We run a group of water-testing laboratories and build our own bench equipment, which our technicians repair on site. Samples are prepared by solid phase extraction: liquid is driven slowly through small sorbent cartridges, most of it is waste, and the last few millilitres are kept. Done singly by hand, flow varies from cartridge to cartridge. We need a six-channel benchtop extraction instrument that meters liquid through all six at one set flow. The operator still fits cartridges and chooses between waste and collection by hand.

The operator must see the level in every collection tube during a run, shut any channel alone, and change one channel's line without tools while the other five stay in place. A burst line must not wet the electrics. If the waste line blocks, the liquid must be caught in sight. The drive must stay still when mains power returns. Water samples, buffers and methanol run all day; a few millilitres of ethyl acetate or hexane may be used to elute.

We have metalworking, plastics and electronics shops, and regular suppliers of castings, mouldings, extrusions, rubber, springs, glass and coatings.

| Item | Target or limit |
|---|---|
| Number | 60 a year |
| Flow per channel | 0.05 to 25 mL/min |
| Pressure | 2 bar |
| Sample per channel | up to 500 mL |
| Width x depth x height, without plug and hose | 450 x 400 x 650 mm |
| Mass | 18 kg |
| Mains | 220 V, 50 Hz, C14 inlet, 100 W |
| Cartridges | 1 to 12 mL, Luer (ISO 80369-7), to 25 mm across and 150 mm long |
| Push when fitting a cartridge | 50 N |
| Collection tubes | 16 x 60 mm, rimmed |
| Load on the collecting side | 3 kg |
| Hand force to change between waste and collection | 15 N |
| Spill caught | 2 L |
| House touch panel | cut-out 192 x 138 mm, 24 V, RS485 |
| Waste hose | 8 mm bore, to a can under the bench |

---

**Pushing 500 mL through a packed cartridge**

Suction below the cartridges gives at most 1 bar, and we need 2. Syringes give the pressure, but a 50 mL syringe needs ten strokes for a 500 mL sample, with a refill valve on each channel. A peristaltic pump runs without end and wets only the bore of its tube. All channels share one flow, so one rotor can serve six tubes, with one motor and driver instead of six.

At 100 rpm, 25 mL/min needs 0.25 mL a turn. A 2 mm bore on a radius of 17.9 mm sweeps 3.14 x 2π x 17.9 = 0.35 mL. The rollers' pinches take some of that back, leaving an estimated 0.28 mL. A 1.6 mm bore sweeps only 0.23 mL and fails.

**Six tubes that open one at a time**

A common track would release all lines together. Each tube therefore gets its own acetal cassette, 8 mm thick at 8.1 mm pitch. Six take 48.5 mm between end plates 49 mm apart. A cassette hooks on a flatted steel rod at the left and latches on a bar at the right. Swung up by 90 degrees, it lifts off.

Six rollers stand 60 degrees apart under an 84 degree track, so the next one pinches before the last lets go. They reach a radius of 18.5 mm and the track has 19.7, which leaves 1.2 mm for two 0.8 mm walls. Play and spring give back an estimated 0.1 to 0.2 mm. A cam in each cassette presses the free end of its track down by 1.05 mm (light) or 1.20 mm (full), to suit thick or worn tubes.

**Torque, bearings and motor**

I estimate 18 N on each pinched tube. Two rollers at 30 degrees to each side of the crown load the rotor with 2 x 6 x 18 x cos 30° = 187 N, or 94 N on each 8 x 19 x 6 ball bearing, which is light duty at 100 rpm. Pressure asks little torque: 0.28 mL x 2 bar / 2π x 6 = 0.05 N m. Squeezing the tubes brings the estimate to 0.7 N m, and I design for 1.0. A 57 mm stepper gives 1.2 N m running and 1.8 holding, so it drives directly through a tang and slot. A reducer would add length, and the motor already ends 2.8 mm from the rear cover.

**Cartridges in front, needles below**

A 15 mm polyethylene plate carries six polypropylene Luer fittings at 50 mm pitch, each with a stopcock above and a needle below. A 50 N push at mid-span bends it by 50 x 370³ / (48 x 1000 x 36,000) = 1.5 mm. The tray's front wall passes 3 mm below. A 10 mm plate would sag 4.9 mm under the same push.

Above the stopcocks 204 mm stays free up to the head. The row stands 87 mm ahead of the column and 22 mm ahead of the pump's front. A 25 mm cartridge thus clears the pump by about 10 mm.

**Waste or collection by moving the tray**

Six three-way valves would add wetted passages where fractions mix. Moving the needles would drag six cartridges and their lines along. I move what lies below instead. At home the tubes stand under the needles. At 40 mm forward a trough does. At 80 mm the rack is 3 mm clear of the plate and lifts out.

The needle tips pass 4.3 mm above the tube rims. Two leaf springs hold the three places, and a bow handle is reached through the front window. The tray is clear rigid PVC, so the tubes' levels show through the window, and from above through the open top ahead of the valve plate. Acrylic is as clear, but methanol that spills over the weir can craze it.

The polypropylene trough drains through a hose. If the hose blocks, the trough spills over a weir into the tray, which holds 324 x 112 x 71 mm = 2.58 L. Full, and with about 0.3 L standing in the trough, it carries 2.9 kg of water, within the 3 kg load. With that load and about 2.2 kg of tray, each slide carries 26 N. Fully out, that acts 40 mm ahead of the middle of the 45 mm still engaged, a moment of 1 N m.

**A housing one person can lift**

Base, column and head use about 0.75 m² of steel sheet: 7 kg at 1.2 mm, 12 kg at 2 mm. The thicker sheet would add nearly 5 kg and take the instrument over the limit. Folded edges give the thin sheet its stiffness.

Base and column are welded together. The head, which leans the panel back by 27.5 degrees, is screwed on from the rear so that it comes off for service.

**Making sixty a year**

This number does not repay moulds.

- Sheet parts are laser-cut, bent and, where they show, powder coated. Inner bend radii equal the sheet thickness, except on the leaf springs.
- The carrier under the tray is stainless, since spills reach it.
- Pump end plates, guard and cassettes are milled from acetal, with inside corners sized for the cutter.
- Shaft, rods, discs and rollers are turned from 303 stainless. The shaft's seats are ground.
- Trough and valve plate are milled; tray walls and rack are routed from sheet.

Motor, driver, supply, panel, button, slides, bearings, stopcocks, pump tubes, handle and hose barb are bought.

**Keeping liquid and mains apart**

A foam gasket seals the pump plate to the column. The guard under the rotor has two 4 mm drains. The waste hose crosses the column inside a welded steel sleeve, which also lets it slide with the tray.

Mains wires run up the left side, away from the pump at the right. The supply feeds a controller board, whose relay feeds the stepper driver. The front button is in series with the relay's coil, and the controller closes the coil's other side only after a start command. All housing metal is bonded to one earth stud.

**Assembly and service**

1. Slides, springs, carrier, tray and trough go into the welded base from above.
2. The pump plate with its motor adapter goes in from the rear, the pump head from the front, then the motor from the rear.
3. The electronics come as one plate, built on the bench.
4. Head and rear cover follow, then rack, valve plate and cassettes.

Two screws release the pump head, and the motor stays on its plate. Eight screws open the rear.

**Verdicts**

- Number: met; no piece that we make needs a mould.
- Flow: to be tested. The estimate is 0.03 to 28 mL/min; weighing water calibrates the common speed and shows how far the channels differ. One rotor can't trim them singly, so the buyer must say what spread is allowed.
- 2 bar: to be tested as working pressure. The light setting has no reserve there, so full is the one to use. Missed as a limit, since a blocked channel can rise above it.
- 500 mL samples: met; the pump is endless and the waste leaves by the hose.
- Size: met, 394 x 355 x 574 mm over screw heads and inlet switch; 380 mm deep with the tray out.
- Mass: about 15.7 kg estimated, to be weighed.
- Mains: met; 24 V x 2.5 A for the drive and 5 W for the panel make 65 W, which even at 80 % supply efficiency draws 81 W of the 100 W.
- Cartridges and 50 N push: met, as worked above.
- Tubes, panel and hose: met, with 16.5 mm holes in the rack, a cut-out of 192 x 138 mm and a barb for 8 mm bore.
- Tray load: to be tested fully out.
- Hand force: about 9 N estimated, to be tested.
- Spill: to be tested with water and with methanol; the tray holds 2.58 L only if the washers under the handle's screws seal and the cemented corners hold.
- Visible levels: met. Over the front wall the tubes show up to about 40 mm of liquid; fuller ones are read through the window, up to about 50 mm or 7 mL, where the rack hides the glass.
- Single shut-off: met by the stopcock, but that channel's cam must be released first, or the pump works against a closed line.
- Line change without tools: no tool is needed, but whether the other five lines can stay is to be tried with the largest cartridges fitted. A safe change is missed, since the rollers can turn under an open cassette.
- Dry electrics and no restart: to be tested.
- Running all day: not shown; the pump tubes' life in methanol and the heat of motor, driver and supply in the column must be established before release.
- Elution solvents: missed for metering. Ethyl acetate and hexane swell silicone, so they are pipetted onto the cartridge and driven through with air. Does the buyer accept this, or should we look for a solvent-proof tube, likely dearer and stiffer?

These weak spots remain, and I accept only those without a remedy:

- No sensor notices a blocked cartridge or a flooding tray, and there is no relief valve. Each channel needs one behind its pump tube, set just above 2 bar and led back to the bottle, at the cost of a little more volume to rinse. Still to be worked out are its place, a valve that stays tight at 2 bar and stands methanol and drying buffers, and the pressure that pump tube and joints bear.
- The tray's cemented corners must still be tested in methanol. Ethyl acetate attacks PVC, so drops spilt from a tube must be wiped up at once.
- An open cassette bares the rollers, and no interlock stops them. Lifting any cassette must open a switch in series with the relay's coil, sealed against a burst line, and the pump may restart only on a new command; its stopping time is to be tested. Still to be worked out is how each of six cassettes at 8.1 mm pitch works its own switch, as a neighbour's magnet could hold a reed switch closed, and how the leads pass the pump plate without letting liquid through.
- The two right-hand cartridges stand before the pump and hinder a line change. If they must come out for it, the row has to move forward.
- With the tray fully out, the needles are only 1 mm inside the trough's rear wall, so the pump must be stopped first and the stopcocks then shut.

The model that follows has no relief valves and no cassette switches. Both hold up its release, and so do the tests above and the buyer's answers on flow spread and elution.

design.py (build123d, millimetres) builds the pieces and their assembly, and ends with product, the parts list, where each made piece names the folder of its shop programs. Its other words: bodies: what moves as one, the first standing still; joins: how the copies of a body hold; joints: a tree, each at 0 in the pose drawn; after: joints that move first; holds_by: the pair that keeps a setting, or hand, or load; lifts_off: kept on by its weight, or free to be pulled out; stops: copies that meet at the end of a range; followers: pushed along until they touch; cables: drawn only; order: each copy with the way it comes from, and how far; show: about six seconds of the product at work; tube: a soft hose that may be pinched shut; prop: only held or worked on; bends: pressed aside as the other moves; limbs: a latch, tab or flap that bends as part of its piece; carries: the load of its use; yearly: how many are made in a year; spec: the ratings, loads, sizes and flows of such a product; turn: leaves its place by turning; drives: what moves each axis; tools: tool points with their payload. Part 1 of 3:

FILE: design.py
"""Six-channel solid phase extraction instrument with a cassette peristaltic pump.

X runs to the right, Y to the rear, Z up. The column's face is Y = 0, the bench Z = 0.
"""
from math import cos, radians, sin, tan

from build123d import *


# ---------------------------------------------------------------- housing
T = 1.2  # steel sheet, bent at a radius of one thickness
BEND = 2 * T
EDGE_BREAK = 0.2  # cut edges of the housing that a hand meets are brushed at the bench, before the powder
WIDTH = 390
HALF = WIDTH / 2
FOOT_H, FOOT_D = 8, 24
FLOOR = FOOT_H + T
FRONT = -230
REAR = 119
RIM = 166
WINDOW_W, WINDOW_H, WINDOW_Z = 292, 61, 85
REAR_WALL_TOP = 84
FLANGE, FLANGE_HOLE = 18, 10.5  # inward flanges and the line of their screws
FLANGE_X = HALF - FLANGE_HOLE
CORNER_GAP, RELIEF = 0.2, 1.5  # box corners, welded and dressed
SIDE_END = 0.3  # the base's side walls butt against the column's bends
FEET = [(x, y) for x in (-165, 165) for y in (-205, 92)]
HEAD_Z, OVERHANG, LIP = 418, 105, 14
FACE_L, LEAN = 160, 27.5
TOP_L = 55
ROOF_FALL, HEAD_BACK = 35, 22  # sloping rear roof and its flange
DECK = HEAD_Z + T
FACE_FOOT = (-OVERHANG, HEAD_Z + LIP)
FACE_TOP = (FACE_FOOT[0] + FACE_L * sin(radians(LEAN)), FACE_FOOT[1] + FACE_L * cos(radians(LEAN)))
RIDGE = (FACE_TOP[0] + TOP_L, FACE_TOP[1])
EAVE = (REAR, RIDGE[1] - (REAR - RIDGE[0]) * tan(radians(ROOF_FALL)))
HEAD_OUTLINE = [(REAR, EAVE[1] - HEAD_BACK), EAVE, RIDGE, FACE_TOP, FACE_FOOT, (-OVERHANG, HEAD_Z), (0, HEAD_Z)]
HEAD_TAB_X, HEAD_TAB_W, HEAD_TAB_H, HEAD_SCREW_PITCH, HEAD_SCREW_Z = 105, 44, 18, 24, HEAD_Z + 10  # the head is screwed on from the rear
HEAD_SCREWS = [(s * HEAD_TAB_X + k * HEAD_SCREW_PITCH / 2, HEAD_SCREW_Z) for s in (-1, 1) for k in (-1, 1)]
PILOT_Y, PILOT_D, PILOT_L, PILOT_SLOT = 92, 4, 10, (8, 5)  # two self-clinching studs bring the head in line with the column
OPENING_W, OPENING_H, OPENING_X, OPENING_Z = 98, 106, 116, 282
FACE_SCREWS = [(-165, 240), (-20, 240)]
COVER_T, COVER_Z = 1, (72, 503)
COVER_SIDE_SCREWS = [(s * FLANGE_X, z) for s in (-1, 1) for z in (95, 245, 395)]
COVER_TOP_SCREWS = [(x, 494) for x in (-100, 100)]
VENT_L, VENT_W, VENT_PITCH, VENTS, VENT_Z = 40, 4, 14, 18, (125, 440)
M3_CLEAR, M4_CLEAR = 3.4, 4.5
CLINCH = {3: (4.2, 6.3, 1.5), 4: (5.4, 7.9, 2)}  # hole, body, height
STANDOFF_D, STANDOFF_L = {3: 4.2, 4: 7.1}, 8
SPACER_D, SPACER_BORE, SPACER_L = 10, 6.2, 7
STUD_FLANGE, STUD_HEAD, STUD_L, EARTH_STUD_L = 5.5, 1, 16, 12  # weld studs ISO 13918 PT M4

# ---------------------------------------------------------------- touch panel and button
PANEL_X, BEZEL_W, BEZEL_H, BEZEL_T = -40.5, 203, 146, 6
DISPLAY_W, DISPLAY_H = 150, 82
CUTOUT_W, CUTOUT_H, PANEL_DEPTH = 192, 138, 30
CLAMP_X, CLAMP_Y, CLAMP_Z, CLAMP_SCREW_L = 102, 40, -16, 20
BUTTON_X, BUTTON_D, PLUNGER_D = 115, 25, 19
BUTTON_THREAD, BUTTON_L, BUTTON_STROKE = 22, 32, 2  # M22 x 1

# ---------------------------------------------------------------- valve plate
CHANNELS, PITCH, ROW_Y = 6, 50, -87
VALVE_X = [(i - (CHANNELS - 1) / 2) * PITCH for i in range(CHANNELS)]
PLATE_W, PLATE_D, PLATE_T, PLATE_CORNER, PLATE_EDGE = 380, 128, 15, 4, 2
LEDGE_L, LEDGE_W, LEDGE_H, LEDGE_CORNER = 90, 9, 16, 3.5
REBATE, REBATE_PLAY = 3, 1
LOCK_DROP, LOCK_DEPTH = 7, 9  # a screw through each side wall enters the plate's end and keeps it down
PORT_THREAD, PORT_PITCH, PORT_L = 6.35, 0.907, PLATE_T  # 1/4-28 UNF
COLLAR_D, COLLAR_H = 10.5, 8
COLLAR_SINK, COLLAR_SEAT = 2, COLLAR_D + 0.2  # the collar runs on into the plate, well below the socket's floor
LUER_TIP, LUER_MOUTH, LUER_TAPER, LUER_L, LUER_SEAT = 3.97, 4.29, 0.06, 7.5, 5.8  # 6% Luer taper, ISO 80369-7
PORT_BORE, PORT_RELIEF = 2, (5, 1.5)
NEEDLE_L, NEEDLE_D, NEEDLE_BORE, NEEDLE_HUB = 20, 3.5, 1.5, (7, 10)
COCK_AXIS, COCK_TOP, BARREL_D, BARREL_L, PLUG_D = 29, 48, 12.5, 14, 8
BARREL_RIM = (13.5, 1.5)
HANDLE_L, HANDLE_W, COCK_TURN = 15, 5.5, 90

# ---------------------------------------------------------------- tray
TRAY_W, TRAY_D, TRAY_T, TRAY_Y, TRAY_Z, TRAY_TOP = 340, 128, 8, -81, 15, 148
TONGUE_W, TONGUE, TRAY_CHAMFER = 276, 2.5, 0.8
LUG_W, LUG_H, LUG_PLAY = 31, 16, 0.6
LUG_SLOT = (12, 2.5, 160, 6.5)  # length, width, x, height
EAR_SPAN, EAR_W, EAR_X, EAR_Y = 364, 24, 175.5, -105  # the tray is screwed to the carrier, off its middle, so it fits one way only
PULL_SPAN, PULL_D, PULL_REACH, PULL_Z, PULL_THREAD = 96, 8, 30, 70, 10  # the handle is reached through the window, and comes out through it
PULL_SEAL = (9, 4.3, 1)  # outside, bore, thickness: the handle's screws pass the wall below the tray's brim, so a washer seals each
CARRIER_WINDOW = (290, 88)
SLIDE_L, SLIDE_H, SLIDE_W, SLIDE_Z, SLIDE_HOLES, TRAVEL = 125, 27, 10, 27, 90, 80
WASTE = 40  # at home the tubes stand under the needles, from here on the trough; fully out, the rack is clear of the valve plate
RACK_W, RACK_T, RACK_LIP, RACK_Z, RACK_PLAY, RACK_LEAD = 26, 5, 8, 118, 0.5, 8
VIAL_D, VIAL_L, VIAL_RIM, VIAL_WALL = 16, 60, 2, 1.2
TRAY_INSIDE = TRAY_W - 2 * TRAY_T
TROUGH_FRONT, TROUGH_REAR, TROUGH_TOP = ROW_Y + RACK_W / 2 + RACK_PLAY, -2, RACK_Z + RACK_T + VIAL_RIM  # the waste trough
TROUGH_W, TROUGH_D, TROUGH_Y = TRAY_INSIDE - 2 * RACK_PLAY, TROUGH_REAR - TROUGH_FRONT, (TROUGH_FRONT + TROUGH_REAR) / 2
TROUGH_H, TROUGH_WALL, TROUGH_DEPTH, TROUGH_LIP, TROUGH_CORNER, TROUGH_SPAN = 30, 4, 24, 3, 6.5, 344
TROUGH_SCREW_X, TROUGH_THREAD = (TRAY_W - TRAY_T) / 2, 11
TROUGH_SCREW_AT = (TROUGH_Y - TRAY_Y, RACK_Z - TRAY_Z - TRAY_T, TRAY_T / 2)  # in the step of a tray side
SUMP_X, SUMP_DEPTH, OUTLET_BOSS = 132, 27, 16
WEIR = (14, 10, -145)  # width, depth, x: if the hose is blocked, the waste runs over into the tray
OUTLET_X, OUTLET_Z, OUTLET_THREAD, OUTLET_PITCH = 145, 103.5, 9.73, 0.907  # G1/8
OUTLET_BORE, OUTLET_SHANK, OUTLET_HEX, OUTLET_L, HOSE_D, HOSE_BORE = 6, 8, (14, 5), 21, 12, 8
SLEEVE_D, SLEEVE_WALL, SLEEVE_L = 25, 1, 122  # the hose slides in it through the column, shut off from the electrics
TRAY_BACK_TOP = TROUGH_TOP - TROUGH_H - 1
LEAF_X, LEAF_Y, LEAF_W, LEAF_T, LEAF_R = 158, -115, 10, 0.5, 2  # the tray's detent springs: place of the nose, and inner radius
LEAF_REACH, LEAF_FOOT, LEAF_RISE, LEAF_TAIL, LEAF_SET = 31, 17, 4, 4.5, 4.5  # lengths; its slope, and the degrees that it is bent further
LEAF_SCREWS = [(s * LEAF_X, LEAF_Y - LEAF_REACH - y) for s in (-1, 1) for y in (5, 13)]
DETENT_W, DETENT_DEPTH = 2.4, 0.3  # flanks of 29 degrees: about 9 N to leave a detent

# ---------------------------------------------------------------- pump; its Z points forward from the pump plate
PUMP_X, PUMP_Z, PUMP_Y = 120.5, 286.5, T + SPACER_L
MOUNT_W, MOUNT_H, MOUNT_T, MOUNT_Z = 118, 146, 3, 285  # it passes straight between the column's rear flanges
MOUNT_STUDS = [(OPENING_X + a * 40, MOUNT_Z + b * 62) for a in (-1, 1) for b in (-1, 1)]
MOUNT_SLOT = (10, 18, 83, 315)  # width, height, x, z
GASKET_T, GASKET_WINDOW = 10, (99, 103, 117.5, 285.5)  # width, height, x, z
END_T, END_HALF, END_SHOULDER, END_CROWN = 12, 41.5, 20.5, 24
END_LOWER = [(END_HALF, -6), (38, -17.5), (18, -17.5), (12.5, -43), (-35, -43), (-END_HALF, -21)]
END_RIM, END_RECESS, RING_D = 2, 0.8, 23
PEG_X, PEG_L, PEG_W, PEG_DEPTH = 18, 4.5, 3, 4
SPAN = 49
HEAD_L = SPAN + 2 * END_T
BEARING_D, BEARING_OD, BEARING_W = 8, 19, 6  # 698-2RS
END_FLOAT = 0.2  # room behind the front bearing
SHAFT_EYE, BEARING_LIP = 16.5, 1.2
SPIGOT_D, SPIGOT_L = 24, 5
ROD_X, ROD_Y = 31, -12.5
ROD_D, ROD_FLATS, ROD_SEAT, ROD_THREAD = 7, 6, 3, 10
ROD_BORE, ROD_BORE_DEPTH = 6, 5
ROD_L, ROD_NECK, ROD_NECK_HOLE = HEAD_L - ROD_BORE_DEPTH, 4.6, 4.7  # from the steel pump plate to the front screw's head: no preload passes through acetal
BAR, BAR_Y = 6, -1
BAR_SCREW_BORE = (2.4, 4.4, 2.2)  # hole, counterbore (DIN 974-1) and its depth for M2
ROLLERS, ROLLER_R, ROLLER_D, ROLLER_BORE, ROLLER_L = 6, 13.5, 10, 6, 47
PIN_D, PIN_L, BUSH_L, BUSH_FLANGE, BUSH_BORE = 4, 55, 6, (8, 0.8), 4.2  # the bore closes to 4.1 in the roller
DISC_D, DISC_T, DISC_BORE, DISC_HUB, DISC_ROOM = 37, 4.2, 9.5, 11.5, 39
PIN_SEAT, PIN_PILOT = (4.03, 2.9), (3.9, 3.4)  # diameter and depth of the pins' blind seats, reamed and drilled; they take the longest pin of ISO 2338
SHAFT_D, TANG, TANG_PLAY, TANG_L, TANG_END = 12, 3.5, 0.2, 7, -8
SHAFT_SLOT, ROTOR_POSE = 3.5, 15
PRESS, PLASTIC_PRESS, RUN = 0.03, 0.06, 0.06  # interference on small or steel seats, and on large acetal ones; running play
BEARING_SEAT, LEAD_IN = BEARING_OD - PLASTIC_PRESS, 0.5
COUPLING_D, COUPLING_L, NOSE_D, NOSE_L, SET_SCREW_Z = 20, 24, 14, 7, 7
COUPLING_BORE, COUPLING_BORE_L = 8.03, 15.5
ADAPTER_W, ADAPTER_L, ADAPTER_BORE = 76, 29, (8, 9)
ADAPTER_SCREWS, TIP_ROOM = [(s * ROD_X, -ROD_Y) for s in (-1, 1)], (5, 3)  # they keep the motor on the plate when the head is off
MOTOR_W, MOTOR_L, MOTOR_HOLES, MOTOR_PILOT, MOTOR_FLANGE = 57, 76, 47.14, 38.1, 5  # NEMA 23
MOTOR_SHAFT, MOTOR_SHAFT_L, MOTOR_FLAT = 8, 21, 0.5
MOTOR_Z = -MOUNT_T - ADAPTER_L
COUPLING_Z = MOTOR_Z + MOTOR_SHAFT_L - COUPLING_BORE_L  # pushed home on the shaft, it leaves 1 under the tang

CASSETTE_T, CASSETTE_PITCH = 8, 8.1
CASSETTE_Z = [END_T + (SPAN - CASSETTE_T) / 2 + ((CHANNELS - 1) / 2 - i) * CASSETTE_PITCH for i in range(CHANNELS)]
CASSETTE_HALF, CASSETTE_SHOULDER, CASSETTE_CROWN, CASSETTE_LEFT = 35, 46.5, 50, -40
SLOT_Y, KEYHOLE = (27.5, 31), [(-18.5, 31), (-33.5, 39), (-33.5, 23), (-24, 23), (-17, 27.5)]
ARM_END, LEG_OUT, LEG_T, KNEE_Y = 27, 38.5, 3.1, 23
NECK_X, NECK_Y, HEEL = -29, 20.5, 4.5  # the arm's neck, and its heel, which takes the tube's right stop
ANKLE_Y, ANKLE_T, SHIN_T = 16, 6, 4.5  # the latch is stiff below its spring
BEAM_RECESS = (28, 11, -6, 39.5, 1.5)  # width, height, x, y, depth
HOOK_D, HOOK_PLAY, BARB, LATCH_PLAY, CUTTER_R = 21, 0.3, 1.3, 0.25, 1.6
TUBE_OD, TUBE_ID, STOP_D, STOP_L, TAIL_L = 3.6, 2, 5, 2.5, 6  # its walls meet at 1.6 and seal at 1.4; each tail takes the barb of a line
TRACK_R, TRACK_ARC, TRACK_EASE, TRACK_LIP, TRACK_SIDE = 19.7, 42, 10, 0.6, 0.8  # the lips stand clear of the flattened tube, 5.8 wide
TRACK_LIFT = (0.45, 0.6)  # the track's centre while the clamp is released; bent by the cam, it lies concentric with the rotor
TUBE_R = TRACK_R - TUBE_OD / 2
TUBE_Y = (TUBE_R + TRACK_EASE) * cos(radians(TRACK_ARC)) - TRACK_EASE + TRACK_LIFT[1]
EASE_X = [s * (TUBE_R + TRACK_EASE) * sin(radians(TRACK_ARC)) + TRACK_LIFT[0] for s in (-1, 1)]
LATCH_FACE = END_HALF - BAR - CUTTER_R
CAM_AT, LEVER_L, LEVER_W, LEVER_POSE = (24.5, 37.5), 18, 6, 35
GRIP_AT, GRIP_W, GRIP_DEPTH = (14.5, 17.5), 1.6, 0.5  # grooves across the lever
CAM_T, CAM_POCKET, CAM_HEEL = 2.5, 3.8, 3
CAM_FLATS, CAM_ANGLES = (10.04, 11.05, 11.2), (0, 45, 80)  # released, light and full; the tube's push takes up the play and springs the cassette, which the flats allow for
CAM_TILTS = (0, 1.2, 1.3)  # each flat leans as the bent arm does, and so lies on it with its face
CAM_BORE, CAM_PIN_D, CAM_PIN_HEAD = 4, 3, (6, 0.9)
CAM_TURN, CASSETTE_SWING, LATCH_BEND, TRACK_BEND = CAM_ANGLES[-1], 90, 2.9, 1.9
GUARD_X, GUARD_TOP, GUARD_BOTTOM = (-ROD_X + HOOK_D / 2 + HOOK_PLAY, 27), (-10, -3), -29
GUARD_PLAY = 0.4  # end room of the guard: the steel rods set the head's length, and the acetal is free to grow
GUARD_PINS, GUARD_PIN_D, GUARD_L, DRAIN_D, DRAIN_PITCH = [(-14, -23), (8, -24)], 5, SPAN - GUARD_PLAY, 4, 30
GUARD_R = 20  # its hollow round the rollers
GUARD_SEAT = 3.5  # blind seats of its pins; they take the longest pin of ISO 2338

# ---------------------------------------------------------------- electrics
CHASSIS_X, CHASSIS_Z, CHASSIS_T, CHASSIS_FLANGE = (-176, 42), (228, 410), 1, 12
CHASSIS_Y = PUMP_Y + CHASSIS_T
CHASSIS_STUDS = [(x, 399) for x, _ in FACE_SCREWS]
SUPPLY, SUPPLY_AT, SUPPLY_HOLES, SUPPLY_POLE = (97, 129, 30), (-123.5, 322), 78, 9.5
DRIVER, DRIVER_AT, DRIVER_HOLES = (34, 118, 76), (20, 320), 112
BOARD, BOARD_AT, BOARD_HOLES, BOARD_HOLE, BOARD_T = (70, 100), (-36, 320), (60, 90), 3.2, 1.6
BOARD_Y = PUMP_Y + STANDOFF_L
SOCKETS = {"J1": (12, -42, 0), "J2": (-12, -42, 0), "J3": (-28, 18, 90), "J4": (10, 43, 0), "J5": (-12, 43, 0)}
VH_PITCH, VH_H, XH_PITCH, XH_H = 3.96, 16.5, 2.5, 10  # JST VH and XH, mated
VH_DEPTH, XH_DEPTH = 8.5, 5.8
VH_SPAN = {"J1": VH_PITCH, "J2": 2 * VH_PITCH}  # J2 has three ways and no middle pin, so neither power lead makes a circuit on the other's header
INLET_AT, INLET_CUTOUT, INLET_HOLES, INLET_DEPTH = (-115, 44), (47, 28), 40, 26  # IEC 60320 C14
EARTH_AT, HEAD_EARTH_Y, COVER_EARTH = (-150, 45), 58, (-140, 190)
RING_T, RING_REACH, NUT_H = 0.8, 16, 3.2
CLIP_X, CLIP_Z, SIDE_CLIP_Z = -152, (120, 195), (150, 300)

UP, DOWN, FORE, AFT, LEFT, RIGHT = (0, 0, 1), (0, 0, -1), (0, -1, 0), (0, 1, 0), (-1, 0, 0), (1, 0, 0)
ON_FLOOR = (Align.CENTER, Align.CENTER, Align.MIN)
HANGING = (Align.CENTER, Align.CENTER, Align.MAX)
FACE = Plane((0, (FACE_FOOT[0] + FACE_TOP[0]) / 2, (FACE_FOOT[1] + FACE_TOP[1]) / 2), RIGHT, (0, -cos(radians(LEAN)), sin(radians(LEAN))))
PUMP = Plane((PUMP_X, PUMP_Y, PUMP_Z), RIGHT, FORE)


# ================================================================ sketches
def polar(r, angle, centre=(0, 0)):
    return (centre[0] + r * cos(radians(angle)), centre[1] + r * sin(radians(angle)))


def inside_of(points, t):
    """The line that runs t to the left of the given one."""
    points = [Vector(p) for p in points]
    sides = [Vector(UP).cross((b - a).normalized()) for a, b in zip(points, points[1:])]
    return [tuple(p + (a + b) * (t / (1 + a.dot(b))))[:2] for p, a, b in zip(points, [sides[0], *sides], [*sides, sides[-1]])]


def bent(points, t=T):
    """Section of a sheet whose outer face runs through the points, turning left at each."""
    inner = inside_of(points, t)
    with BuildSketch() as section:
        Polygon(*points, *inner[::-1], align=None)
        fillet(corners(section, *points[1:-1]), 2 * t)
        fillet(corners(section, *inner[1:-1]), t)
    return section.sketch


def leaf_line():
    """Top face of a detent spring (y, z), from its foot to its tail. The nose stands at y = 0, the floor at z = 0."""
    apex = TRAY_Z - T - FLOOR + DETENT_DEPTH + (LEAF_R + LEAF_T) * (2 ** 0.5 - 1)
    slope = tan(radians(LEAF_RISE))
    flank = (apex - LEAF_T - LEAF_REACH * slope) / (1 - slope)
    return [(-LEAF_REACH - LEAF_FOOT, LEAF_T), (-LEAF_REACH, LEAF_T), (-flank, apex - flank), (0, apex), polar(LEAF_TAIL, -45, (0, apex))]


def turned(*points):
    """Half section (radius, z) of a round piece, to revolve about Z."""
    with BuildSketch(Plane.XZ) as section:
        Polygon(*points, align=None)
    return section.sketch


def corners(sketch, *points):
    return [sketch.vertices().sort_by_distance((*p, 0))[0] for p in points]


def luer_socket(top):
    floor = LUER_MOUTH - LUER_TAPER * LUER_L
    return turned((0, top), (0, top - LUER_L), (floor / 2, top - LUER_L), (LUER_MOUTH / 2, top))


def end_plate_outline():
    with BuildSketch() as outline:
        with BuildLine():
            ThreePointArc((-END_HALF, END_SHOULDER), (0, END_CROWN), (END_HALF, END_SHOULDER))
            Polyline((END_HALF, END_SHOULDER), *END_LOWER, (-END_HALF, END_SHOULDER))
        make_face()
        fillet(corners(outline, (END_HALF, END_SHOULDER)), 5)
        fillet(corners(outline, (-END_HALF, END_SHOULDER), *END_LOWER[1:]), 3.5)
    return outline.sketch


def end_plate_panel():
    """The sunk field of the front end plate, between its rim and its bosses."""
    with BuildSketch() as panel:
        add(end_plate_outline())
        offset(amount=-END_RIM)
        Circle(RING_D / 2, mode=Mode.SUBTRACT)
        with Locations((-PEG_X, 0), (PEG_X, 0)):
            SlotOverall(PEG_L + 2, PEG_W + 2, mode=Mode.SUBTRACT)
        with Locations((-ROD_X, ROD_Y)):
            Circle(ROD_BORE / 2 + 1.5, mode=Mode.SUBTRACT)
        with Locations((END_HALF, END_LOWER[1][1])):
            RectangleRounded(47, 21, 4, mode=Mode.SUBTRACT)
        with Locations((END_HALF, BAR_Y - BAR)):
            RectangleRounded(2 * (BAR + END_RIM), 3 * BAR + 2 * END_RIM, END_RIM, mode=Mode.SUBTRACT)
    return panel.sketch


def track_line(r):
    """The tube's way over the rotor, from left to right, at the radius r."""
    ease, level = TUBE_R + TRACK_EASE - r, TUBE_Y + r - TUBE_R
    left, crown, right = (polar(r, 90 + k * TRACK_ARC, TRACK_LIFT) for k in (1, 0, -1))
    with BuildLine() as way:
        RadiusArc((EASE_X[0], level), left, -ease)
        ThreePointArc(left, crown, right)
        RadiusArc(right, (EASE_X[1], level), -ease)
    return way.line


def cassette_outline():
    """The latch's spring stands over the barb, so the tube's push does not pry it off the bar."""
    lip_y, heel_y = TUBE_Y + TUBE_OD / 2 - TRACK_LIP, TUBE_Y - HEEL
    over, under, barb = BAR_Y + BAR / 2 + LATCH_PLAY, BAR_Y - BAR / 2, END_HALF - BAR + BARB
    shin, ankle, spring, toe = LATCH_FACE - SHIN_T, LEG_OUT - ANKLE_T, LEG_OUT - LEG_T, ROD_Y + ROD_D / 2 + 0.7
    catch = [(LEG_OUT, KNEE_Y), (LEG_OUT, over), (LATCH_FACE, over), (LATCH_FACE, under), (barb, under), (barb, under - 0.8), (LATCH_FACE, toe)]
    leg = [(shin, toe), (shin, over + 1.5), (ankle, heel_y + 1), (ankle, ANKLE_Y - 1.5), (spring, ANKLE_Y + 1), (spring, KNEE_Y), (spring - 1, SLOT_Y[1])]
    arm_right = [(ARM_END, SLOT_Y[0]), (ARM_END, heel_y), (ARM_END - HEEL, heel_y), (ARM_END - HEEL, lip_y), (EASE_X[1], lip_y)]
    arm_left = [(EASE_X[0], lip_y), (EASE_X[0] - 1.5, lip_y), (EASE_X[0] - 3, NECK_Y), (NECK_X, NECK_Y), (NECK_X + 1.5, ANKLE_Y - 1), (NECK_X + 1.5, heel_y - 2), polar(HOOK_D / 2, 25, (-ROD_X, ROD_Y))]
    back = [(-ROD_X, ROD_Y - HOOK_D / 2), (CASSETTE_LEFT, ROD_Y - HOOK_D / 2 - HOOK_PLAY), (CASSETTE_LEFT, 30), (-CASSETTE_HALF, CASSETTE_SHOULDER)]
    mouth = ROD_FLATS + HOOK_PLAY
    with BuildSketch() as outline:
        with BuildLine():
            ThreePointArc((-CASSETTE_HALF, CASSETTE_SHOULDER), (0, CASSETTE_CROWN), (CASSETTE_HALF, CASSETTE_SHOULDER))
            Polyline((CASSETTE_HALF, CASSETTE_SHOULDER), *catch, *leg, *KEYHOLE, *arm_right)
            add(track_line(TRACK_R - TRACK_LIP))
            Polyline(*arm_left)
            RadiusArc(arm_left[-1], back[0], HOOK_D / 2)
            Polyline(*back)
        make_face()
        fillet(corners(outline, back[2]), 30)
        fillet(corners(outline, back[3], (CASSETTE_HALF, CASSETTE_SHOULDER), *KEYHOLE[:2], *KEYHOLE[3:], catch[0], *leg[:-1], *arm_left[4:6]), 2.5)
        fillet(corners(outline, *catch[1:4], leg[-1], KEYHOLE[2], *arm_right[1:4], *arm_left[2:4]), CUTTER_R)
        with Locations((-ROD_X, ROD_Y)):  # the hook's mouth passes the rod only across its flats
            Circle(ROD_D / 2, mode=Mode.SUBTRACT)
            Rectangle(HOOK_D, mouth, align=(Align.MAX, Align.CENTER), mode=Mode.SUBTRACT)
        chamfer(corners(outline, *[(CASSETTE_LEFT, ROD_Y + s * mouth / 2) for s in (-1, 1)]), 0.8)
    return outline.sketch


def cam_pocket():
    """Room for the cam about its pin. The two walls on the left are the lever's stops."""
    opened = LEVER_POSE + CAM_TURN
    reach, edge = CAM_FLATS[-1] + 1, polar(LEVER_W / 2, opened + 90)
    apex = polar((CAM_HEEL - edge[1]) / sin(radians(opened)), opened, edge)
    low = sum(SLOT_Y) / 2 - CAM_AT[1]
    with BuildSketch() as pocket:
        Polygon((-reach, low), (reach - 3.5, low), (reach - 1, -3.5), (LEVER_L, -3.5), (LEVER_L, LEVER_L), polar(LEVER_L, opened, edge), apex, (-reach, CAM_HEEL), align=None)
        fillet(corners(pocket, (-reach, CAM_HEEL)), CUTTER_R)
    return Pos(*CAM_AT) * pocket.sketch


# ================================================================ housing
def rim_of(part, *points):
    """Edges of the openings whose middles lie at the points, one point for each face of the sheet."""
    openings = ShapeList(wire for face in part.faces() for wire in face.inner_wires())
    return [edge for p in points for edge in min(openings, key=lambda wire: (wire.bounding_box().center() - p).length).edges()]


def edges_at(part, *points):
    """The edges that run through the points, and through their mirror images on the left."""
    return [part.edges().sort_by_distance((s * x, y, z))[0] for x, y, z in points for s in (-1, 1)]


def make_base(brushed=True):
    with BuildPart() as base:
        extrude(Plane.YZ * bent([(FRONT, RIM), (FRONT, FOOT_H), (REAR, FOOT_H), (REAR, REAR_WALL_TOP)]), HALF - FLANGE - CORNER_GAP, both=True)
        extrude(Plane.YZ * bent([(FRONT, RIM), (FRONT, FOOT_H), (RELIEF, FOOT_H)]), HALF - BEND, both=True)
        extrude(Plane.XZ.offset(-SIDE_END) * bent([(-HALF, RIM), (-HALF, FOOT_H), (HALF, FOOT_H), (HALF, RIM)]), SIDE_END - FRONT - BEND, dir=FORE)
        with Locations((0, RELIEF, FOOT_H)):  # the floor under the column
            Box(WIDTH, REAR - BEND - RELIEF, T, align=(Align.CENTER, Align.MIN, Align.MIN))
        with Locations((0, FRONT, RIM)):  # the front wall laps the sides
            Box(WIDTH, T, RIM - FOOT_H - BEND, align=(Align.CENTER, Align.MIN, Align.MAX))
        with Locations(*[(s * (HALF - T / 2), FRONT + T + CORNER_GAP, RIM) for s in (-1, 1)]):
            Box(T, BEND, RIM - FOOT_H - BEND, align=(Align.CENTER, Align.MIN, Align.MAX))
        with BuildSketch(Plane.XZ.offset(-FRONT)):
            with Locations((0, WINDOW_Z)):
                RectangleRounded(WINDOW_W, WINDOW_H, 1)
        extrude(amount=-T, mode=Mode.SUBTRACT)
        with BuildSketch(Plane.XZ.offset(-REAR)):  # mains inlet
            with Locations(INLET_AT):
                RectangleRounded(*INLET_CUTOUT, 1)
                with GridLocations(0, INLET_HOLES, 1, 2):
                    Circle(CLINCH[3][0] / 2)
        extrude(amount=T, mode=Mode.SUBTRACT)
        with BuildSketch(Plane.XY.offset(FOOT_H)):  # nuts of the feet and of the detent springs
            with Locations(*FEET):
                Circle(CLINCH[4][0] / 2)
            with Locations(*LEAF_SCREWS):
                Circle(CLINCH[3][0] / 2)
        extrude(amount=T, mode=Mode.SUBTRACT)
        with BuildSketch(Plane.YZ):  # screws of the slides
            with Locations((TRAY_Y, SLIDE_Z)), GridLocations(SLIDE_HOLES, 0, 2, 1):
                Circle(M4_CLEAR / 2)
            with Locations((ROW_Y, RIM - LOCK_DROP)):  # nuts of the valve plate's screws
                Circle(CLINCH[4][0] / 2)
        extrude(amount=HALF, both=True, mode=Mode.SUBTRACT)
        if brushed:  # rim, the walls' ends, window, the floor's sides under the column, and the rear wall
            ends = edges_at(base, *[(HALF, y, WINDOW_Z) for y in (FRONT, FRONT + T, FRONT + T + CORNER_GAP, SIDE_END)])
            chamfer(base.edges().group_by(Axis.Z)[-1] + ends, EDGE_BREAK)
            chamfer(rim_of(base, (0, FRONT, WINDOW_Z), (0, FRONT + T, WINDOW_Z)) + edges_at(base, (HALF, REAR / 2, FOOT_H)), EDGE_BREAK)
            rear_ends = edges_at(base, *[(HALF - FLANGE - CORNER_GAP, y, REAR_WALL_TOP / 2) for y in (REAR - T, REAR)])
            chamfer(base.edges().filter_by_position(Axis.Z, REAR_WALL_TOP - RELIEF, REAR_WALL_TOP).filter_by(Axis.X) + rear_ends, EDGE_BREAK)
    return base.part


def make_column(brushed=True):
    inner = HALF - FLANGE
    with BuildPart() as column:
        plan = bent([(-inner, REAR), (-HALF, REAR), (-HALF, 0), (HALF, 0), (HALF, REAR), (inner, REAR)])
        extrude(Plane.XY.offset(FLOOR) * plan, DECK - BEND - FLOOR, dir=UP)
        for top in ([(HALF, DECK - FLANGE), (HALF, DECK), (inner, DECK)], [(-inner, DECK), (-HALF, DECK), (-HALF, DECK - FLANGE)]):
            extrude(Plane.XZ.offset(-BEND) * bent(top), REAR - 2 * BEND, dir=AFT)
        with Locations((0, 0, DECK)):
            Box(WIDTH - 2 * BEND, T, FLANGE, align=(Align.CENTER, Align.MIN, Align.MAX))
        with BuildSketch(Plane.XZ):  # tabs for the head
            with Locations((0, HEAD_Z)), GridLocations(2 * HEAD_TAB_X, 0, 2, 1):
                RectangleRounded(HEAD_TAB_W, 2 * HEAD_TAB_H, 3)
        extrude(amount=-T)
        with BuildSketch(Plane.XZ):
            with Locations((OPENING_X, OPENING_Z)):
                RectangleRounded(OPENING_W, OPENING_H, 1)
            with Locations(*FACE_SCREWS):
                Circle(M4_CLEAR / 2)
            with Locations(*HEAD_SCREWS):
                Circle(M4_CLEAR / 2 + 0.25)
            with Locations((OUTLET_X, OUTLET_Z)):
                Circle(SLEEVE_D / 2 + 0.05)
        extrude(amount=-T, mode=Mode.SUBTRACT)
        with BuildSketch(Plane.XZ.offset(-REAR)):  # nuts of the rear cover
            with Locations(*COVER_SIDE_SCREWS):
                Circle(CLINCH[4][0] / 2)
        extrude(amount=T, mode=Mode.SUBTRACT)
        with BuildSketch(Plane.XY.offset(DECK)):  # slots of the head's pins
            with Locations((0, PILOT_Y)), GridLocations(2 * FLANGE_X, 0, 2, 1):
                SlotOverall(*PILOT_SLOT, rotation=90)
        extrude(amount=-T, mode=Mode.SUBTRACT)
        if brushed:  # the pump opening, and the flanges that hands and leads pass
            chamfer(rim_of(column, (OPENING_X, 0, OPENING_Z), (OPENING_X, T, OPENING_Z)), EDGE_BREAK)
            chamfer(edges_at(column, (inner, REAR, RIM), (inner, REAR - T, RIM), (inner, REAR / 2, DECK), (inner, REAR / 2, HEAD_Z)), EDGE_BREAK)
    return column.part


def make_head_shell(brushed=True):
    with BuildPart() as shell:
        extrude(Plane.YZ * bent(HEAD_OUTLINE), HALF, both=True)
        with Locations((0, 0, HEAD_Z)), GridLocations(2 * HEAD_TAB_X, 0, 2, 1):  # two tabs, bent up between reliefs
            Box(HEAD_TAB_W + 2 * RELIEF, 2 * (BEND + T), T, align=ON_FLOOR, mode=Mode.SUBTRACT)
        for s in (-1, 1):
            extrude(Plane.YZ.offset(s * HEAD_TAB_X) * bent([(-2 * BEND, HEAD_Z), (0, HEAD_Z), (0, HEAD_Z + HEAD_TAB_H)]), HEAD_TAB_W / 2, both=True)
        with BuildSketch(Plane.XZ):
            with Locations(*HEAD_SCREWS):
                Circle(CLINCH[4][0] / 2)
        extrude(amount=T, mode=Mode.SUBTRACT)
        with BuildSketch(FACE):
            with Locations((PANEL_X, 0)):
                RectangleRounded(CUTOUT_W, CUTOUT_H, 1)
            with Locations((BUTTON_X, 0)):
                Circle(BUTTON_THREAD / 2 + 0.1)
        extrude(amount=-T, mode=Mode.SUBTRACT)
        with BuildSketch(Plane.XZ.offset(-REAR)):  # nuts of the rear cover
            with Locations(*COVER_TOP_SCREWS):
                Circle(CLINCH[4][0] / 2)
        extrude(amount=T, mode=Mode.SUBTRACT)
        if brushed:
            ends = shell.edges().group_by(Axis.X)
            chamfer(ends[0] + ends[-1], EDGE_BREAK)
    return shell.part


def make_cheek(side):
    """An end of the head; side is -1 on the left."""
    edge = inside_of(HEAD_OUTLINE, T)
    nose = edge[4][0]
    with BuildPart() as cheek:
        with BuildSketch(Plane.YZ.offset(HALF - T)) as web:
            Polygon((REAR, DECK + BEND), (REAR, edge[0][1]), *edge[:5], (nose, DECK + BEND), align=None)
            fillet(corners(web, *edge[1:5]), T)
        extrude(amount=T)
        foot = bent([(HALF - FLANGE, DECK), (HALF, DECK), (HALF, DECK + 2 * BEND)])
        extrude(Plane.XZ.offset(-REAR) * foot, REAR - nose - BEND, dir=FORE)
        with BuildSketch(Plane.XY.offset(DECK)):  # seat of the pilot pin
            with Locations((FLANGE_X, PILOT_Y)):
                Circle(PILOT_D / 2)
        extrude(amount=T, mode=Mode.SUBTRACT)
        if side < 0:
            mirror(about=Plane.YZ, mode=Mode.REPLACE)
    return cheek.part


def make_left_cheek():
    return make_cheek(-1)


def make_right_cheek():
    return make_cheek(1)


def make_ledge():
    with BuildPart() as ledge:
        extrude(Plane.XZ * bent([(0, -LEDGE_H), (0, 0), (-LEDGE_W, 0)]), LEDGE_L / 2, both=True)
        fillet(ledge.edges().filter_by(Axis.Z).group_by(Axis.X)[0], LEDGE_CORNER)
    return ledge.part


def make_rear_cover(brushed=True):
    with BuildPart() as cover:
        with BuildSketch():
            with Locations((0, sum(COVER_Z) / 2)):
                RectangleRounded(WIDTH, COVER_Z[1] - COVER_Z[0], 3)
            with Locations(*COVER_SIDE_SCREWS, *COVER_TOP_SCREWS):
                Circle(M4_CLEAR / 2 + 0.25, mode=Mode.SUBTRACT)
            with Locations(*[(0, z) for z in VENT_Z]), GridLocations(VENT_PITCH, 0, VENTS, 1):
                SlotOverall(VENT_L, VENT_W, rotation=90, mode=Mode.SUBTRACT)
            with Locations((OUTLET_X, OUTLET_Z)):
                Circle(SLEEVE_D / 2 + 1, mode=Mode.SUBTRACT)
        extrude(amount=COVER_T)
        if brushed:
            sides = cover.edges().group_by(Axis.Z)
            chamfer(sides[0] + sides[-1], EDGE_BREAK)
    return cover.part


def make_drain_sleeve():
    with BuildPart() as sleeve:
        Cylinder(SLEEVE_D / 2, SLEEVE_L, align=ON_FLOOR)
        Hole(SLEEVE_D / 2 - SLEEVE_WALL)
    return sleeve.part


def supply_holes():
    return [(SUPPLY_AT[0], SUPPLY_AT[1] + s * SUPPLY_HOLES / 2) for s in (-1, 1)]


def driver_holes():
    return [(DRIVER_AT[0], DRIVER_AT[1] + s * DRIVER_HOLES / 2) for s in (-1, 1)]


def board_holes():
    return [(BOARD_AT[0] + a * BOARD_HOLES[0] / 2, BOARD_AT[1] + b * BOARD_HOLES[1] / 2) for a in (-1, 1) for b in (-1, 1)]


def make_electronics_plate():
    left, right = CHASSIS_X
    with BuildPart() as plate:
        plan = bent([(left, CHASSIS_FLANGE), (left, 0), (right, 0), (right, CHASSIS_FLANGE)], CHASSIS_T)
        extrude(Plane.XY.offset(CHASSIS_Z[0]) * plan, CHASSIS_Z[1] - CHASSIS_Z[0], dir=UP)
        with BuildSketch(Plane.XZ):
            for places, d in ((FACE_SCREWS, STANDOFF_D[4]), (CHASSIS_STUDS, M4_CLEAR + 0.5), (supply_holes(), M3_CLEAR), (driver_holes(), CLINCH[3][0]), (board_holes(), STANDOFF_D[3])):
                with Locations(*places):
                    Circle(d / 2)
        extrude(amount=-CHASSIS_T, mode=Mode.SUBTRACT)
    return plate.part


# ================================================================ valve plate and tray
def make_valve_plate():
    ledge_edge = HALF - T - LEDGE_W - REBATE_PLAY
    with BuildPart() as plate:
        with BuildSketch():
            RectangleRounded(PLATE_W, PLATE_D, PLATE_CORNER)
        extrude(amount=-PLATE_T)
        fillet(plate.edges().group_by(Axis.Z)[-1], PLATE_EDGE)
        with BuildSketch(Plane.XY.offset(-PLATE_T)):  # rebates that locate it on the ledges
            with GridLocations(2 * (ledge_edge + LEDGE_W), 0, 2, 1):
                RectangleRounded(2 * LEDGE_W, LEDGE_L + 2 * REBATE_PLAY, LEDGE_CORNER)
        extrude(amount=REBATE, mode=Mode.SUBTRACT)
        with GridLocations(PITCH, 0, CHANNELS, 1):
            CounterBoreHole(PORT_THREAD / 2, COLLAR_SEAT / 2, COLLAR_SINK)
        with Locations(*[Plane((s * PLATE_W / 2, 0, -LOCK_DROP), z_dir=(s, 0, 0)) for s in (-1, 1)]):
            Hole(M4_CLEAR / 2, LOCK_DEPTH)
    return plate.part


def make_fitting():
    """Female Luer above the plate, male Luer below it."""
    tip, r, neck = -PORT_L - LUER_L, PORT_THREAD / 2, PORT_RELIEF[0] / 2
    root, relief = (LUER_TIP + LUER_TAPER * LUER_L) / 2, -COLLAR_SINK - PORT_RELIEF[1]
    with BuildPart() as fitting:
        revolve(turned((PORT_BORE / 2, tip), (LUER_TIP / 2, tip), (root, -PORT_L), (r - 0.6, -PORT_L), (r, -PORT_L + 0.6), (r, relief), (neck, relief), (neck, -COLLAR_SINK),
                       (COLLAR_D / 2, -COLLAR_SINK), (COLLAR_D / 2, COLLAR_H - 0.5), (COLLAR_D / 2 - 0.5, COLLAR_H), (PORT_BORE / 2, COLLAR_H)), Axis.Z)
        revolve(luer_socket(COLLAR_H), Axis.Z, mode=Mode.SUBTRACT)
    return fitting.part


def make_needle():
    hub, hub_l, r = NEEDLE_HUB[0] / 2, NEEDLE_HUB[1], NEEDLE_D / 2
    with BuildPart() as needle:
        revolve(turned((NEEDLE_BORE / 2, -NEEDLE_L), (r - 0.5, -NEEDLE_L), (r, -NEEDLE_L + 2), (r, -hub_l - 5), (hub, -hub_l), (hub, 0), (NEEDLE_BORE / 2, 0)), Axis.Z)
        revolve(luer_socket(0), Axis.Z, mode=Mode.SUBTRACT)
    return needle.part


def stop_sector(start, sweep, r):
    """Part of the barrel's left end, in which the plug's lug swings."""
    with BuildSketch(Plane.YZ.offset(-BARREL_L / 2)) as sector:
        Polygon((0, 0), *[polar(BARREL_D, start + sweep * k / 3) for k in range(4)], align=None)
        Circle(r, mode=Mode.INTERSECT)
    return sector.sketch


def make_stopcock_body():
    tip, top = COLLAR_H - LUER_SEAT - COCK_AXIS, COCK_TOP - COCK_AXIS
    stem = (LUER_TIP + LUER_TAPER * LUER_L) / 2
    with BuildPart() as body:
        Cylinder(BARREL_D / 2, BARREL_L, rotation=(0, 90, 0))
        with Locations(Plane.YZ.offset(BARREL_L / 2)):
            Cylinder(BARREL_RIM[0] / 2, BARREL_RIM[1], align=HANGING)
        revolve(turned((0, tip), (LUER_TIP / 2, tip), (stem, tip + LUER_L), (stem, 0), (2.9, 0), (2.9, top - 1.5), (3.9, top - 1.5), (3.9, top - 0.4), (3.5, top), (0, top)), Axis.Z)
        revolve(luer_socket(top), Axis.Z, mode=Mode.SUBTRACT)
        Hole(PORT_BORE / 2, -tip)
        Cylinder(PLUG_D / 2, BARREL_L, rotation=(0, 90, 0), mode=Mode.SUBTRACT)
        extrude(stop_sector(165, COCK_TURN + 30, BARREL_D / 2 + 1), 1.5, dir=RIGHT, mode=Mode.SUBTRACT)
    return body.part


def make_stopcock_plug():
    end = BARREL_L / 2
    with BuildPart() as plug:
        Cylinder((PLUG_D + PRESS) / 2, BARREL_L + 1, rotation=(0, 90, 0))
        with Locations(Plane.YZ.offset(end + 0.1)):  # the bead that keeps it in the barrel
            Cone(PLUG_D / 2 + 0.6, PLUG_D / 2, 0.8, align=ON_FLOOR)
        with BuildSketch(Plane.YZ.offset(-end - 0.2)) as handle:
            Circle(5.5)
            Polygon((-3, 0), (-1.5, -HANDLE_L), (1.5, -HANDLE_L), (3, 0), align=None)
            fillet(handle.vertices().group_by(Axis.Y)[0], 1)
        extrude(amount=-HANDLE_W)
        fillet(plug.edges().group_by(Axis.X)[0], 0.6)
        extrude(Pos(-0.2) * stop_sector(255, 30, 5.4), 1.5, dir=RIGHT)
        Hole(PORT_BORE / 2, PLUG_D)
    return plug.part


def make_tray_floor():
    ears = EAR_Y - TRAY_Y
    with BuildPart() as floor:
        with BuildSketch() as plan:
            Rectangle(TRAY_W, TRAY_D)
            Rectangle(TONGUE_W, TRAY_D + 2 * TONGUE)
            with Locations((0, ears)):
                RectangleRounded(EAR_SPAN, EAR_W, 4)
                with GridLocations(2 * EAR_X, 0, 2, 1):
                    Circle(M4_CLEAR / 2, mode=Mode.SUBTRACT)
            fillet(corners(plan, *[p for a in (-1, 1) for b in (-1, 1) for p in ((a * TONGUE_W / 2, b * TRAY_D / 2), (a * TRAY_W / 2, ears + b * EAR_W / 2))]), CUTTER_R)
        extrude(amount=TRAY_T)
        chamfer(floor.edges().group_by(Axis.Z)[0], TRAY_CHAMFER)
    return floor.part


def make_tray_wall(top):
    with BuildPart() as wall:
        with BuildSketch():
            Rectangle(TRAY_INSIDE, top - TRAY_Z - TRAY_T, align=(Align.CENTER, Align.MIN))
        extrude(amount=TRAY_T)
    return wall.part


def make_tray_front():
    with BuildPart() as front:
        add(make_tray_wall(TRAY_TOP))
        with Locations((0, PULL_Z - TRAY_Z - TRAY_T, 0)), GridLocations(PULL_SPAN, 0, 2, 1):  # screws of the handle
            Hole(M4_CLEAR / 2)
    return front.part


def make_tray_back():
    return make_tray_wall(TRAY_BACK_TOP)

def make_tray_side():
    """Rack and trough lie on its step; the riser leads the rack down against the trough."""
    half, top, step = TRAY_D / 2, TRAY_TOP - TRAY_Z - TRAY_T, RACK_Z - TRAY_Z - TRAY_T
    riser = ROW_Y - RACK_W / 2 - RACK_PLAY - TRAY_Y
    with BuildPart() as side:
        with BuildSketch() as outline:  # with its step
            Polygon((-half, 0), (half, 0), (half, step), (riser, step), (riser, step + RACK_T), (riser - RACK_LEAD, top), (-half, top), align=None)
            fillet(corners(outline, (riser, step), (riser - RACK_LEAD, top)), CUTTER_R)
        extrude(amount=TRAY_T)
        with Locations(Plane(TROUGH_SCREW_AT, z_dir=AFT)):  # M4 for the trough
            Hole(2, TROUGH_THREAD)
    return side.part


def make_rack():
    """The lip at its front is its grip, and centres it between the tray's sides."""
    with BuildPart() as rack:
        with BuildSketch():
            RectangleRounded(TRAY_W, RACK_W, 2)
            with Locations((0, -RACK_W / 2)):
                RectangleRounded(TROUGH_W, 2 * RACK_LIP, 2)
                with GridLocations(TROUGH_W, 0, 2, 1):  # reliefs, clear of the walls' edges
                    Circle(2.5, mode=Mode.SUBTRACT)
            with GridLocations(PITCH, 0, CHANNELS, 1):
                Circle(VIAL_D / 2 + 0.25, mode=Mode.SUBTRACT)
        extrude(amount=RACK_T)
        chamfer(rack.edges().group_by(Axis.Z)[0], TRAY_CHAMFER)
    return rack.part


def make_waste_trough():
    """Its top is Z = 0. The floor drains into a sump at the right end, and the sump through the boss behind it."""
    x, y, boss = TROUGH_W / 2 - TROUGH_WALL, TROUGH_D / 2 - TROUGH_WALL, TROUGH_D / 2 - OUTLET_BOSS
    with BuildPart() as trough:
        Box(TROUGH_W, TROUGH_D, TROUGH_H, align=HANGING)
        Box(TROUGH_SPAN, TROUGH_D, TROUGH_TOP - RACK_Z, align=HANGING)
        with BuildSketch() as room:
            plan = [(-x, y), (-x, -y), (x, -y), (x, boss), (SUMP_X, boss), (SUMP_X, y)]
            Polygon(*plan, align=None)
            fillet(corners(room, *plan[:4], plan[5]), TROUGH_CORNER)
            fillet(corners(room, plan[4]), TROUGH_LIP + 1.5)
        extrude(amount=-TROUGH_DEPTH, mode=Mode.SUBTRACT)
        chamfer(trough.faces().sort_by(Axis.Z)[-1].inner_wires()[0].edges(), TROUGH_LIP)
        with BuildSketch():
            with Locations((x, boss)):
                RectangleRounded(x - SUMP_X, boss + y, TROUGH_CORNER, align=(Align.MAX, Align.MAX))
        extrude(amount=-SUMP_DEPTH, mode=Mode.SUBTRACT)
        with Locations((WEIR[2], -y, 0)):
            Box(WEIR[0], 2 * TROUGH_WALL, WEIR[1], align=HANGING, mode=Mode.SUBTRACT)
        with Locations(Plane((OUTLET_X, TROUGH_D / 2, OUTLET_Z - TROUGH_TOP), z_dir=AFT)):
            Hole(OUTLET_THREAD / 2, OUTLET_BOSS)
        with GridLocations(2 * TROUGH_SCREW_X, 0, 2, 1):
            Hole(M4_CLEAR / 2)
    return trough.part


def make_drain_barb():
    r, (across, high) = HOSE_BORE / 2, OUTLET_HEX
    with BuildPart() as barb:
        with BuildSketch():
            RegularPolygon(across / 2, 6, major_radius=False)
        extrude(amount=high)
        Cylinder(OUTLET_THREAD / 2, OUTLET_SHANK, align=HANGING)
        Cylinder(r, OUTLET_L, align=ON_FLOOR)
        with Locations(*[(0, 0, OUTLET_L - 4 * k) for k in range(3)]):
            Cone(r + 0.6, r, 4, align=HANGING)
        Hole(OUTLET_BORE / 2)
    return barb.part


def make_tray_handle():
    half, bow = PULL_SPAN / 2, PULL_REACH - PULL_D / 2
    with BuildPart() as handle:
        with BuildLine(Plane.XZ) as way:
            FilletPolyline((-half, 0), (-half, bow), (half, bow), (half, 0), radius=PULL_D)
        with BuildSketch(), Locations((-half, 0)):
            Circle(PULL_D / 2)
        sweep(path=way.wire())
        with GridLocations(PULL_SPAN, 0, 2, 1):
            Hole(2, PULL_THREAD)
    return handle.part


def make_collection_tube():
    r = VIAL_D / 2
    with BuildPart() as vial:
        with Locations((0, 0, VIAL_RIM)):
            Cylinder(r, VIAL_L, align=HANGING)
        fillet(vial.edges().group_by(Axis.Z)[0], r - 1)
        offset(amount=-VIAL_WALL, openings=vial.faces().sort_by(Axis.Z)[-1])
        revolve(turned((r - VIAL_WALL, 0), (r + 1.3, 0), (r + 1.3, VIAL_RIM), (r - VIAL_WALL, VIAL_RIM)), Axis.Z)
    return vial.part


def make_carrier():
    """Its floor is Z = 0; the four lugs take the tray between them."""
    side, end, high = HALF - T - SLIDE_W, TRAY_D / 2 + LUG_PLAY + T, SLIDE_Z + SLIDE_H / 2 - TRAY_Z
    with BuildPart() as carrier:
        extrude(Plane.XZ * bent([(-side, high), (-side, -T), (side, -T), (side, high)]), end - BEND, both=True)
        for s in (-1, 1):
            extrude(Plane.YZ.offset(s * (TRAY_W - LUG_W) / 2) * bent([(-end, LUG_H), (-end, -T), (end, -T), (end, LUG_H)]), LUG_W / 2, both=True)
        with BuildSketch():
            RectangleRounded(*CARRIER_WINDOW, 10)
            with Locations(*[(s * LEAF_X, LEAF_Y - TRAY_Y + stop) for s in (-1, 1) for stop in (0, WASTE, TRAVEL)]):  # detents: collect, waste, out
                RectangleRounded(LEAF_W + 4, DETENT_W, 0.5)
            with Locations((0, EAR_Y - TRAY_Y)), GridLocations(2 * EAR_X, 0, 2, 1):  # nuts of the tray's screws
                Circle(CLINCH[4][0] / 2)
        extrude(amount=-T, mode=Mode.SUBTRACT)
        with BuildSketch(Plane.XZ.offset(end)):
            with Locations((0, LUG_SLOT[3])), GridLocations(2 * LUG_SLOT[2], 0, 2, 1):
                SlotOverall(*LUG_SLOT[:2])
        extrude(amount=-T, mode=Mode.SUBTRACT)
        with BuildSketch(Plane.YZ):  # screws of the slides
            with Locations((0, SLIDE_Z - TRAY_Z)), GridLocations(SLIDE_HOLES, 0, 2, 1):
                Circle(M4_CLEAR / 2)
        extrude(amount=side, both=True, mode=Mode.SUBTRACT)
    return carrier.part


def make_detent_spring():
    top = leaf_line()
    under = inside_of(top, -LEAF_T)
    with BuildPart() as leaf:
        with BuildSketch(Plane.YZ) as section:
            Polygon(*under, *top[::-1], align=None)
            fillet(corners(section, *top[1:3], under[3]), LEAF_R)
            fillet(corners(section, *under[1:3], top[3]), LEAF_R + LEAF_T)
        extrude(amount=LEAF_W / 2, both=True)
        with Locations(*[(0, y - LEAF_Y) for _, y in LEAF_SCREWS[:2]]):
            Hole(M3_CLEAR / 2)
    return leaf.part


def make_slide_rail():
    with BuildPart() as rail:
        with BuildSketch(Plane.XZ):
            RectangleRounded(SLIDE_W - 1, SLIDE_H, 1, align=(Align.MAX, Align.CENTER))
            with Locations((-6, 0)):
                Rectangle(4, SLIDE_H - 4, mode=Mode.SUBTRACT)
            with Locations((-SLIDE_W, 0)):
                Rectangle(6, SLIDE_H - 8, mode=Mode.SUBTRACT)
        extrude(amount=SLIDE_L / 2, both=True)
        with Locations((-4, SLIDE_L / 2 - 3, 6)):  # the runner's stop travels in this groove
            Box(1.5, TRAVEL + 5, 4, align=(Align.MIN, Align.MAX, Align.CENTER), mode=Mode.SUBTRACT)
        with Locations(Plane.YZ), GridLocations(SLIDE_HOLES, 0, 2, 1):
            Hole(2, SLIDE_W)
    return rail.part


def make_slide_runner():
    with BuildPart() as runner:
        with BuildSketch(Plane.XZ):
            with Locations((-6, 0)):
                Rectangle(3.9, SLIDE_H - 4.1)
            with Locations((-SLIDE_W, 0)):
                Rectangle(3, SLIDE_H - 11, align=(Align.MIN, Align.CENTER))
        extrude(amount=SLIDE_L / 2, both=True)
        with Locations((-5, SLIDE_L / 2 - 3, 6)):
            Box(2.3, 5, 3.6, align=(Align.MIN, Align.MAX, Align.CENTER))
        with Locations(Plane.YZ), GridLocations(SLIDE_HOLES, 0, 2, 1):
            Hole(2, SLIDE_W)
    return runner.part


# ================================================================ pump
RODS = [(-ROD_X, ROD_Y), (ROD_X, ROD_Y)]
MOTOR_SCREWS = [(a * MOTOR_HOLES / 2, b * MOTOR_HOLES / 2) for a in (-1, 1) for b in (-1, 1)]
DISC_DEPTH = END_T - BEARING_LIP - BEARING_W


def make_pump_plate():
    with BuildPart() as plate:
        with BuildSketch():
            with Locations((OPENING_X, MOUNT_Z)):
                RectangleRounded(MOUNT_W, MOUNT_H, 4)
            with Locations(MOUNT_SLOT[2:]):
                RectangleRounded(*MOUNT_SLOT[:2], 1.5, mode=Mode.SUBTRACT)
            with Locations(*MOUNT_STUDS):
                Circle(M4_CLEAR / 2 + 0.25, mode=Mode.SUBTRACT)
            with Locations((PUMP_X, PUMP_Z)):  # the head's spigot and its two screws, and M4 for the adapter
                Circle(SPIGOT_D / 2 + 0.5, mode=Mode.SUBTRACT)
                with Locations(*RODS):
                    Circle(M4_CLEAR / 2, mode=Mode.SUBTRACT)
                with Locations(*ADAPTER_SCREWS):
                    Circle(2, mode=Mode.SUBTRACT)
        extrude(amount=-MOUNT_T)
    return plate.part


def make_pump_gasket():
    with BuildPart() as gasket:
        with BuildSketch():
            with Locations((OPENING_X, MOUNT_Z)):
                RectangleRounded(MOUNT_W + 2, MOUNT_H, 4)
            with Locations(GASKET_WINDOW[2:]):
                RectangleRounded(*GASKET_WINDOW[:2], 1, mode=Mode.SUBTRACT)
            with Locations(*MOUNT_STUDS):
                Circle(SPACER_D / 2, mode=Mode.SUBTRACT)
        extrude(amount=GASKET_T)
    return gasket.part


def make_slot_plug():
    with BuildPart() as plug:
        with BuildSketch():
            RectangleRounded(*MOUNT_SLOT[:2], 1.5)
            offset(amount=-0.1)
        extrude(amount=-MOUNT_T)
    return plug.part


def make_end_plate(way):
    """What both end plates share. The inner face is Z = 0; way is 1 for the front one, -1 for the rear."""
    inner = Plane((0, 0, 0), RIGHT, (0, 0, -way))
    with BuildPart() as plate:
        extrude(end_plate_outline(), END_T, dir=(0, 0, way))
        if way < 0:
            with Locations((0, 0, -END_T)):  # centres the head in the motor adapter
                Cylinder((SPIGOT_D - RUN) / 2, SPIGOT_L, align=HANGING)
            chamfer(plate.edges().group_by(Axis.Z)[0], LEAD_IN)
        with Locations(inner):
            CounterBoreHole(BEARING_SEAT / 2, DISC_ROOM / 2, DISC_DEPTH, DISC_DEPTH + BEARING_W + END_FLOAT * (way > 0))
            Hole(SHAFT_EYE / 2, END_T + SPIGOT_L)
        with Locations(inner.offset(-DISC_DEPTH)):
            CounterSinkHole(BEARING_SEAT / 2, BEARING_SEAT / 2 + LEAD_IN, BEARING_W, 90)
        with Locations(*[Plane((*p, 0), RIGHT, inner.z_dir) for p in GUARD_PINS]):
            Hole(GUARD_PIN_D / 2, GUARD_SEAT)
        with Locations((END_HALF, BAR_Y, 0)):
            Box(2 * BAR, BAR + RUN, 2 * END_T, mode=Mode.SUBTRACT)
        with Locations(Plane((END_HALF - BAR, BAR_Y, way * END_T / 2), z_dir=RIGHT)):  # M2 for the latch bar
            Hole(1, 9)
    return plate.part


def make_rear_end_plate():
    with BuildPart() as plate:
        add(make_end_plate(-1))
        with BuildSketch():  # the tie rods pass right through, keyed by their flats
            with Locations(*RODS):
                RectangleRounded(ROD_FLATS + RUN, ROD_D, CUTTER_R)
        extrude(amount=-END_T, mode=Mode.SUBTRACT)
        chamfer(plate.edges(Select.LAST).group_by(Axis.Z)[-1], LEAD_IN)
        with Locations(*[(*p, -END_T) for p in ADAPTER_SCREWS]):  # room for the tips of the adapter's screws
            Hole(TIP_ROOM[0] / 2, TIP_ROOM[1])
    return plate.part


def make_front_end_plate():
    with BuildPart() as plate:
        add(make_end_plate(1))
        with Locations(*[Plane((*p, 0), RIGHT, DOWN) for p in RODS]):
            CounterBoreHole(ROD_NECK_HOLE / 2, ROD_D / 2, ROD_SEAT, END_T)
            CounterSinkHole(ROD_D / 2, ROD_D / 2 + LEAD_IN, ROD_SEAT, 90)
        extrude(Plane.XY.offset(END_T) * end_plate_panel(), END_RECESS, dir=DOWN, mode=Mode.SUBTRACT)
        with BuildSketch(Plane.XY.offset(END_T)):  # pegs of a stacked head go in here
            with GridLocations(2 * PEG_X, 0, 2, 1):
                SlotOverall(PEG_L, PEG_W)
        extrude(amount=-PEG_DEPTH, mode=Mode.SUBTRACT)
        with Locations(*[(*p, END_T) for p in RODS]):
            Hole(ROD_BORE / 2, ROD_BORE_DEPTH)
    return plate.part


def rod_section(stock=0):
    """Half section of a tie rod, from the pump plate to the neck that passes through the front end plate."""
    r, neck, shoulder = (ROD_D - RUN) / 2 + stock, ROD_NECK / 2, END_T + SPAN + ROD_SEAT
    return [(0, 0), (r - 0.3, 0), (r, 0.3), (r, shoulder - 0.3), (r - 0.3, shoulder), (neck, shoulder), (neck, ROD_L - 0.15), (neck - 0.15, ROD_L), (0, ROD_L)]


def make_tie_rod():
    with BuildPart() as rod:
        revolve(turned(*rod_section()), Axis.Z)
        Hole(2, ROD_THREAD)
        with Locations((0, 0, ROD_L)):
            Hole(1.5, ROD_THREAD)
        with GridLocations(ROD_FLATS + ROD_D, 0, 2, 1):
            Box(ROD_D, ROD_D, END_T + SPAN, align=ON_FLOOR, mode=Mode.SUBTRACT)
    return rod.part
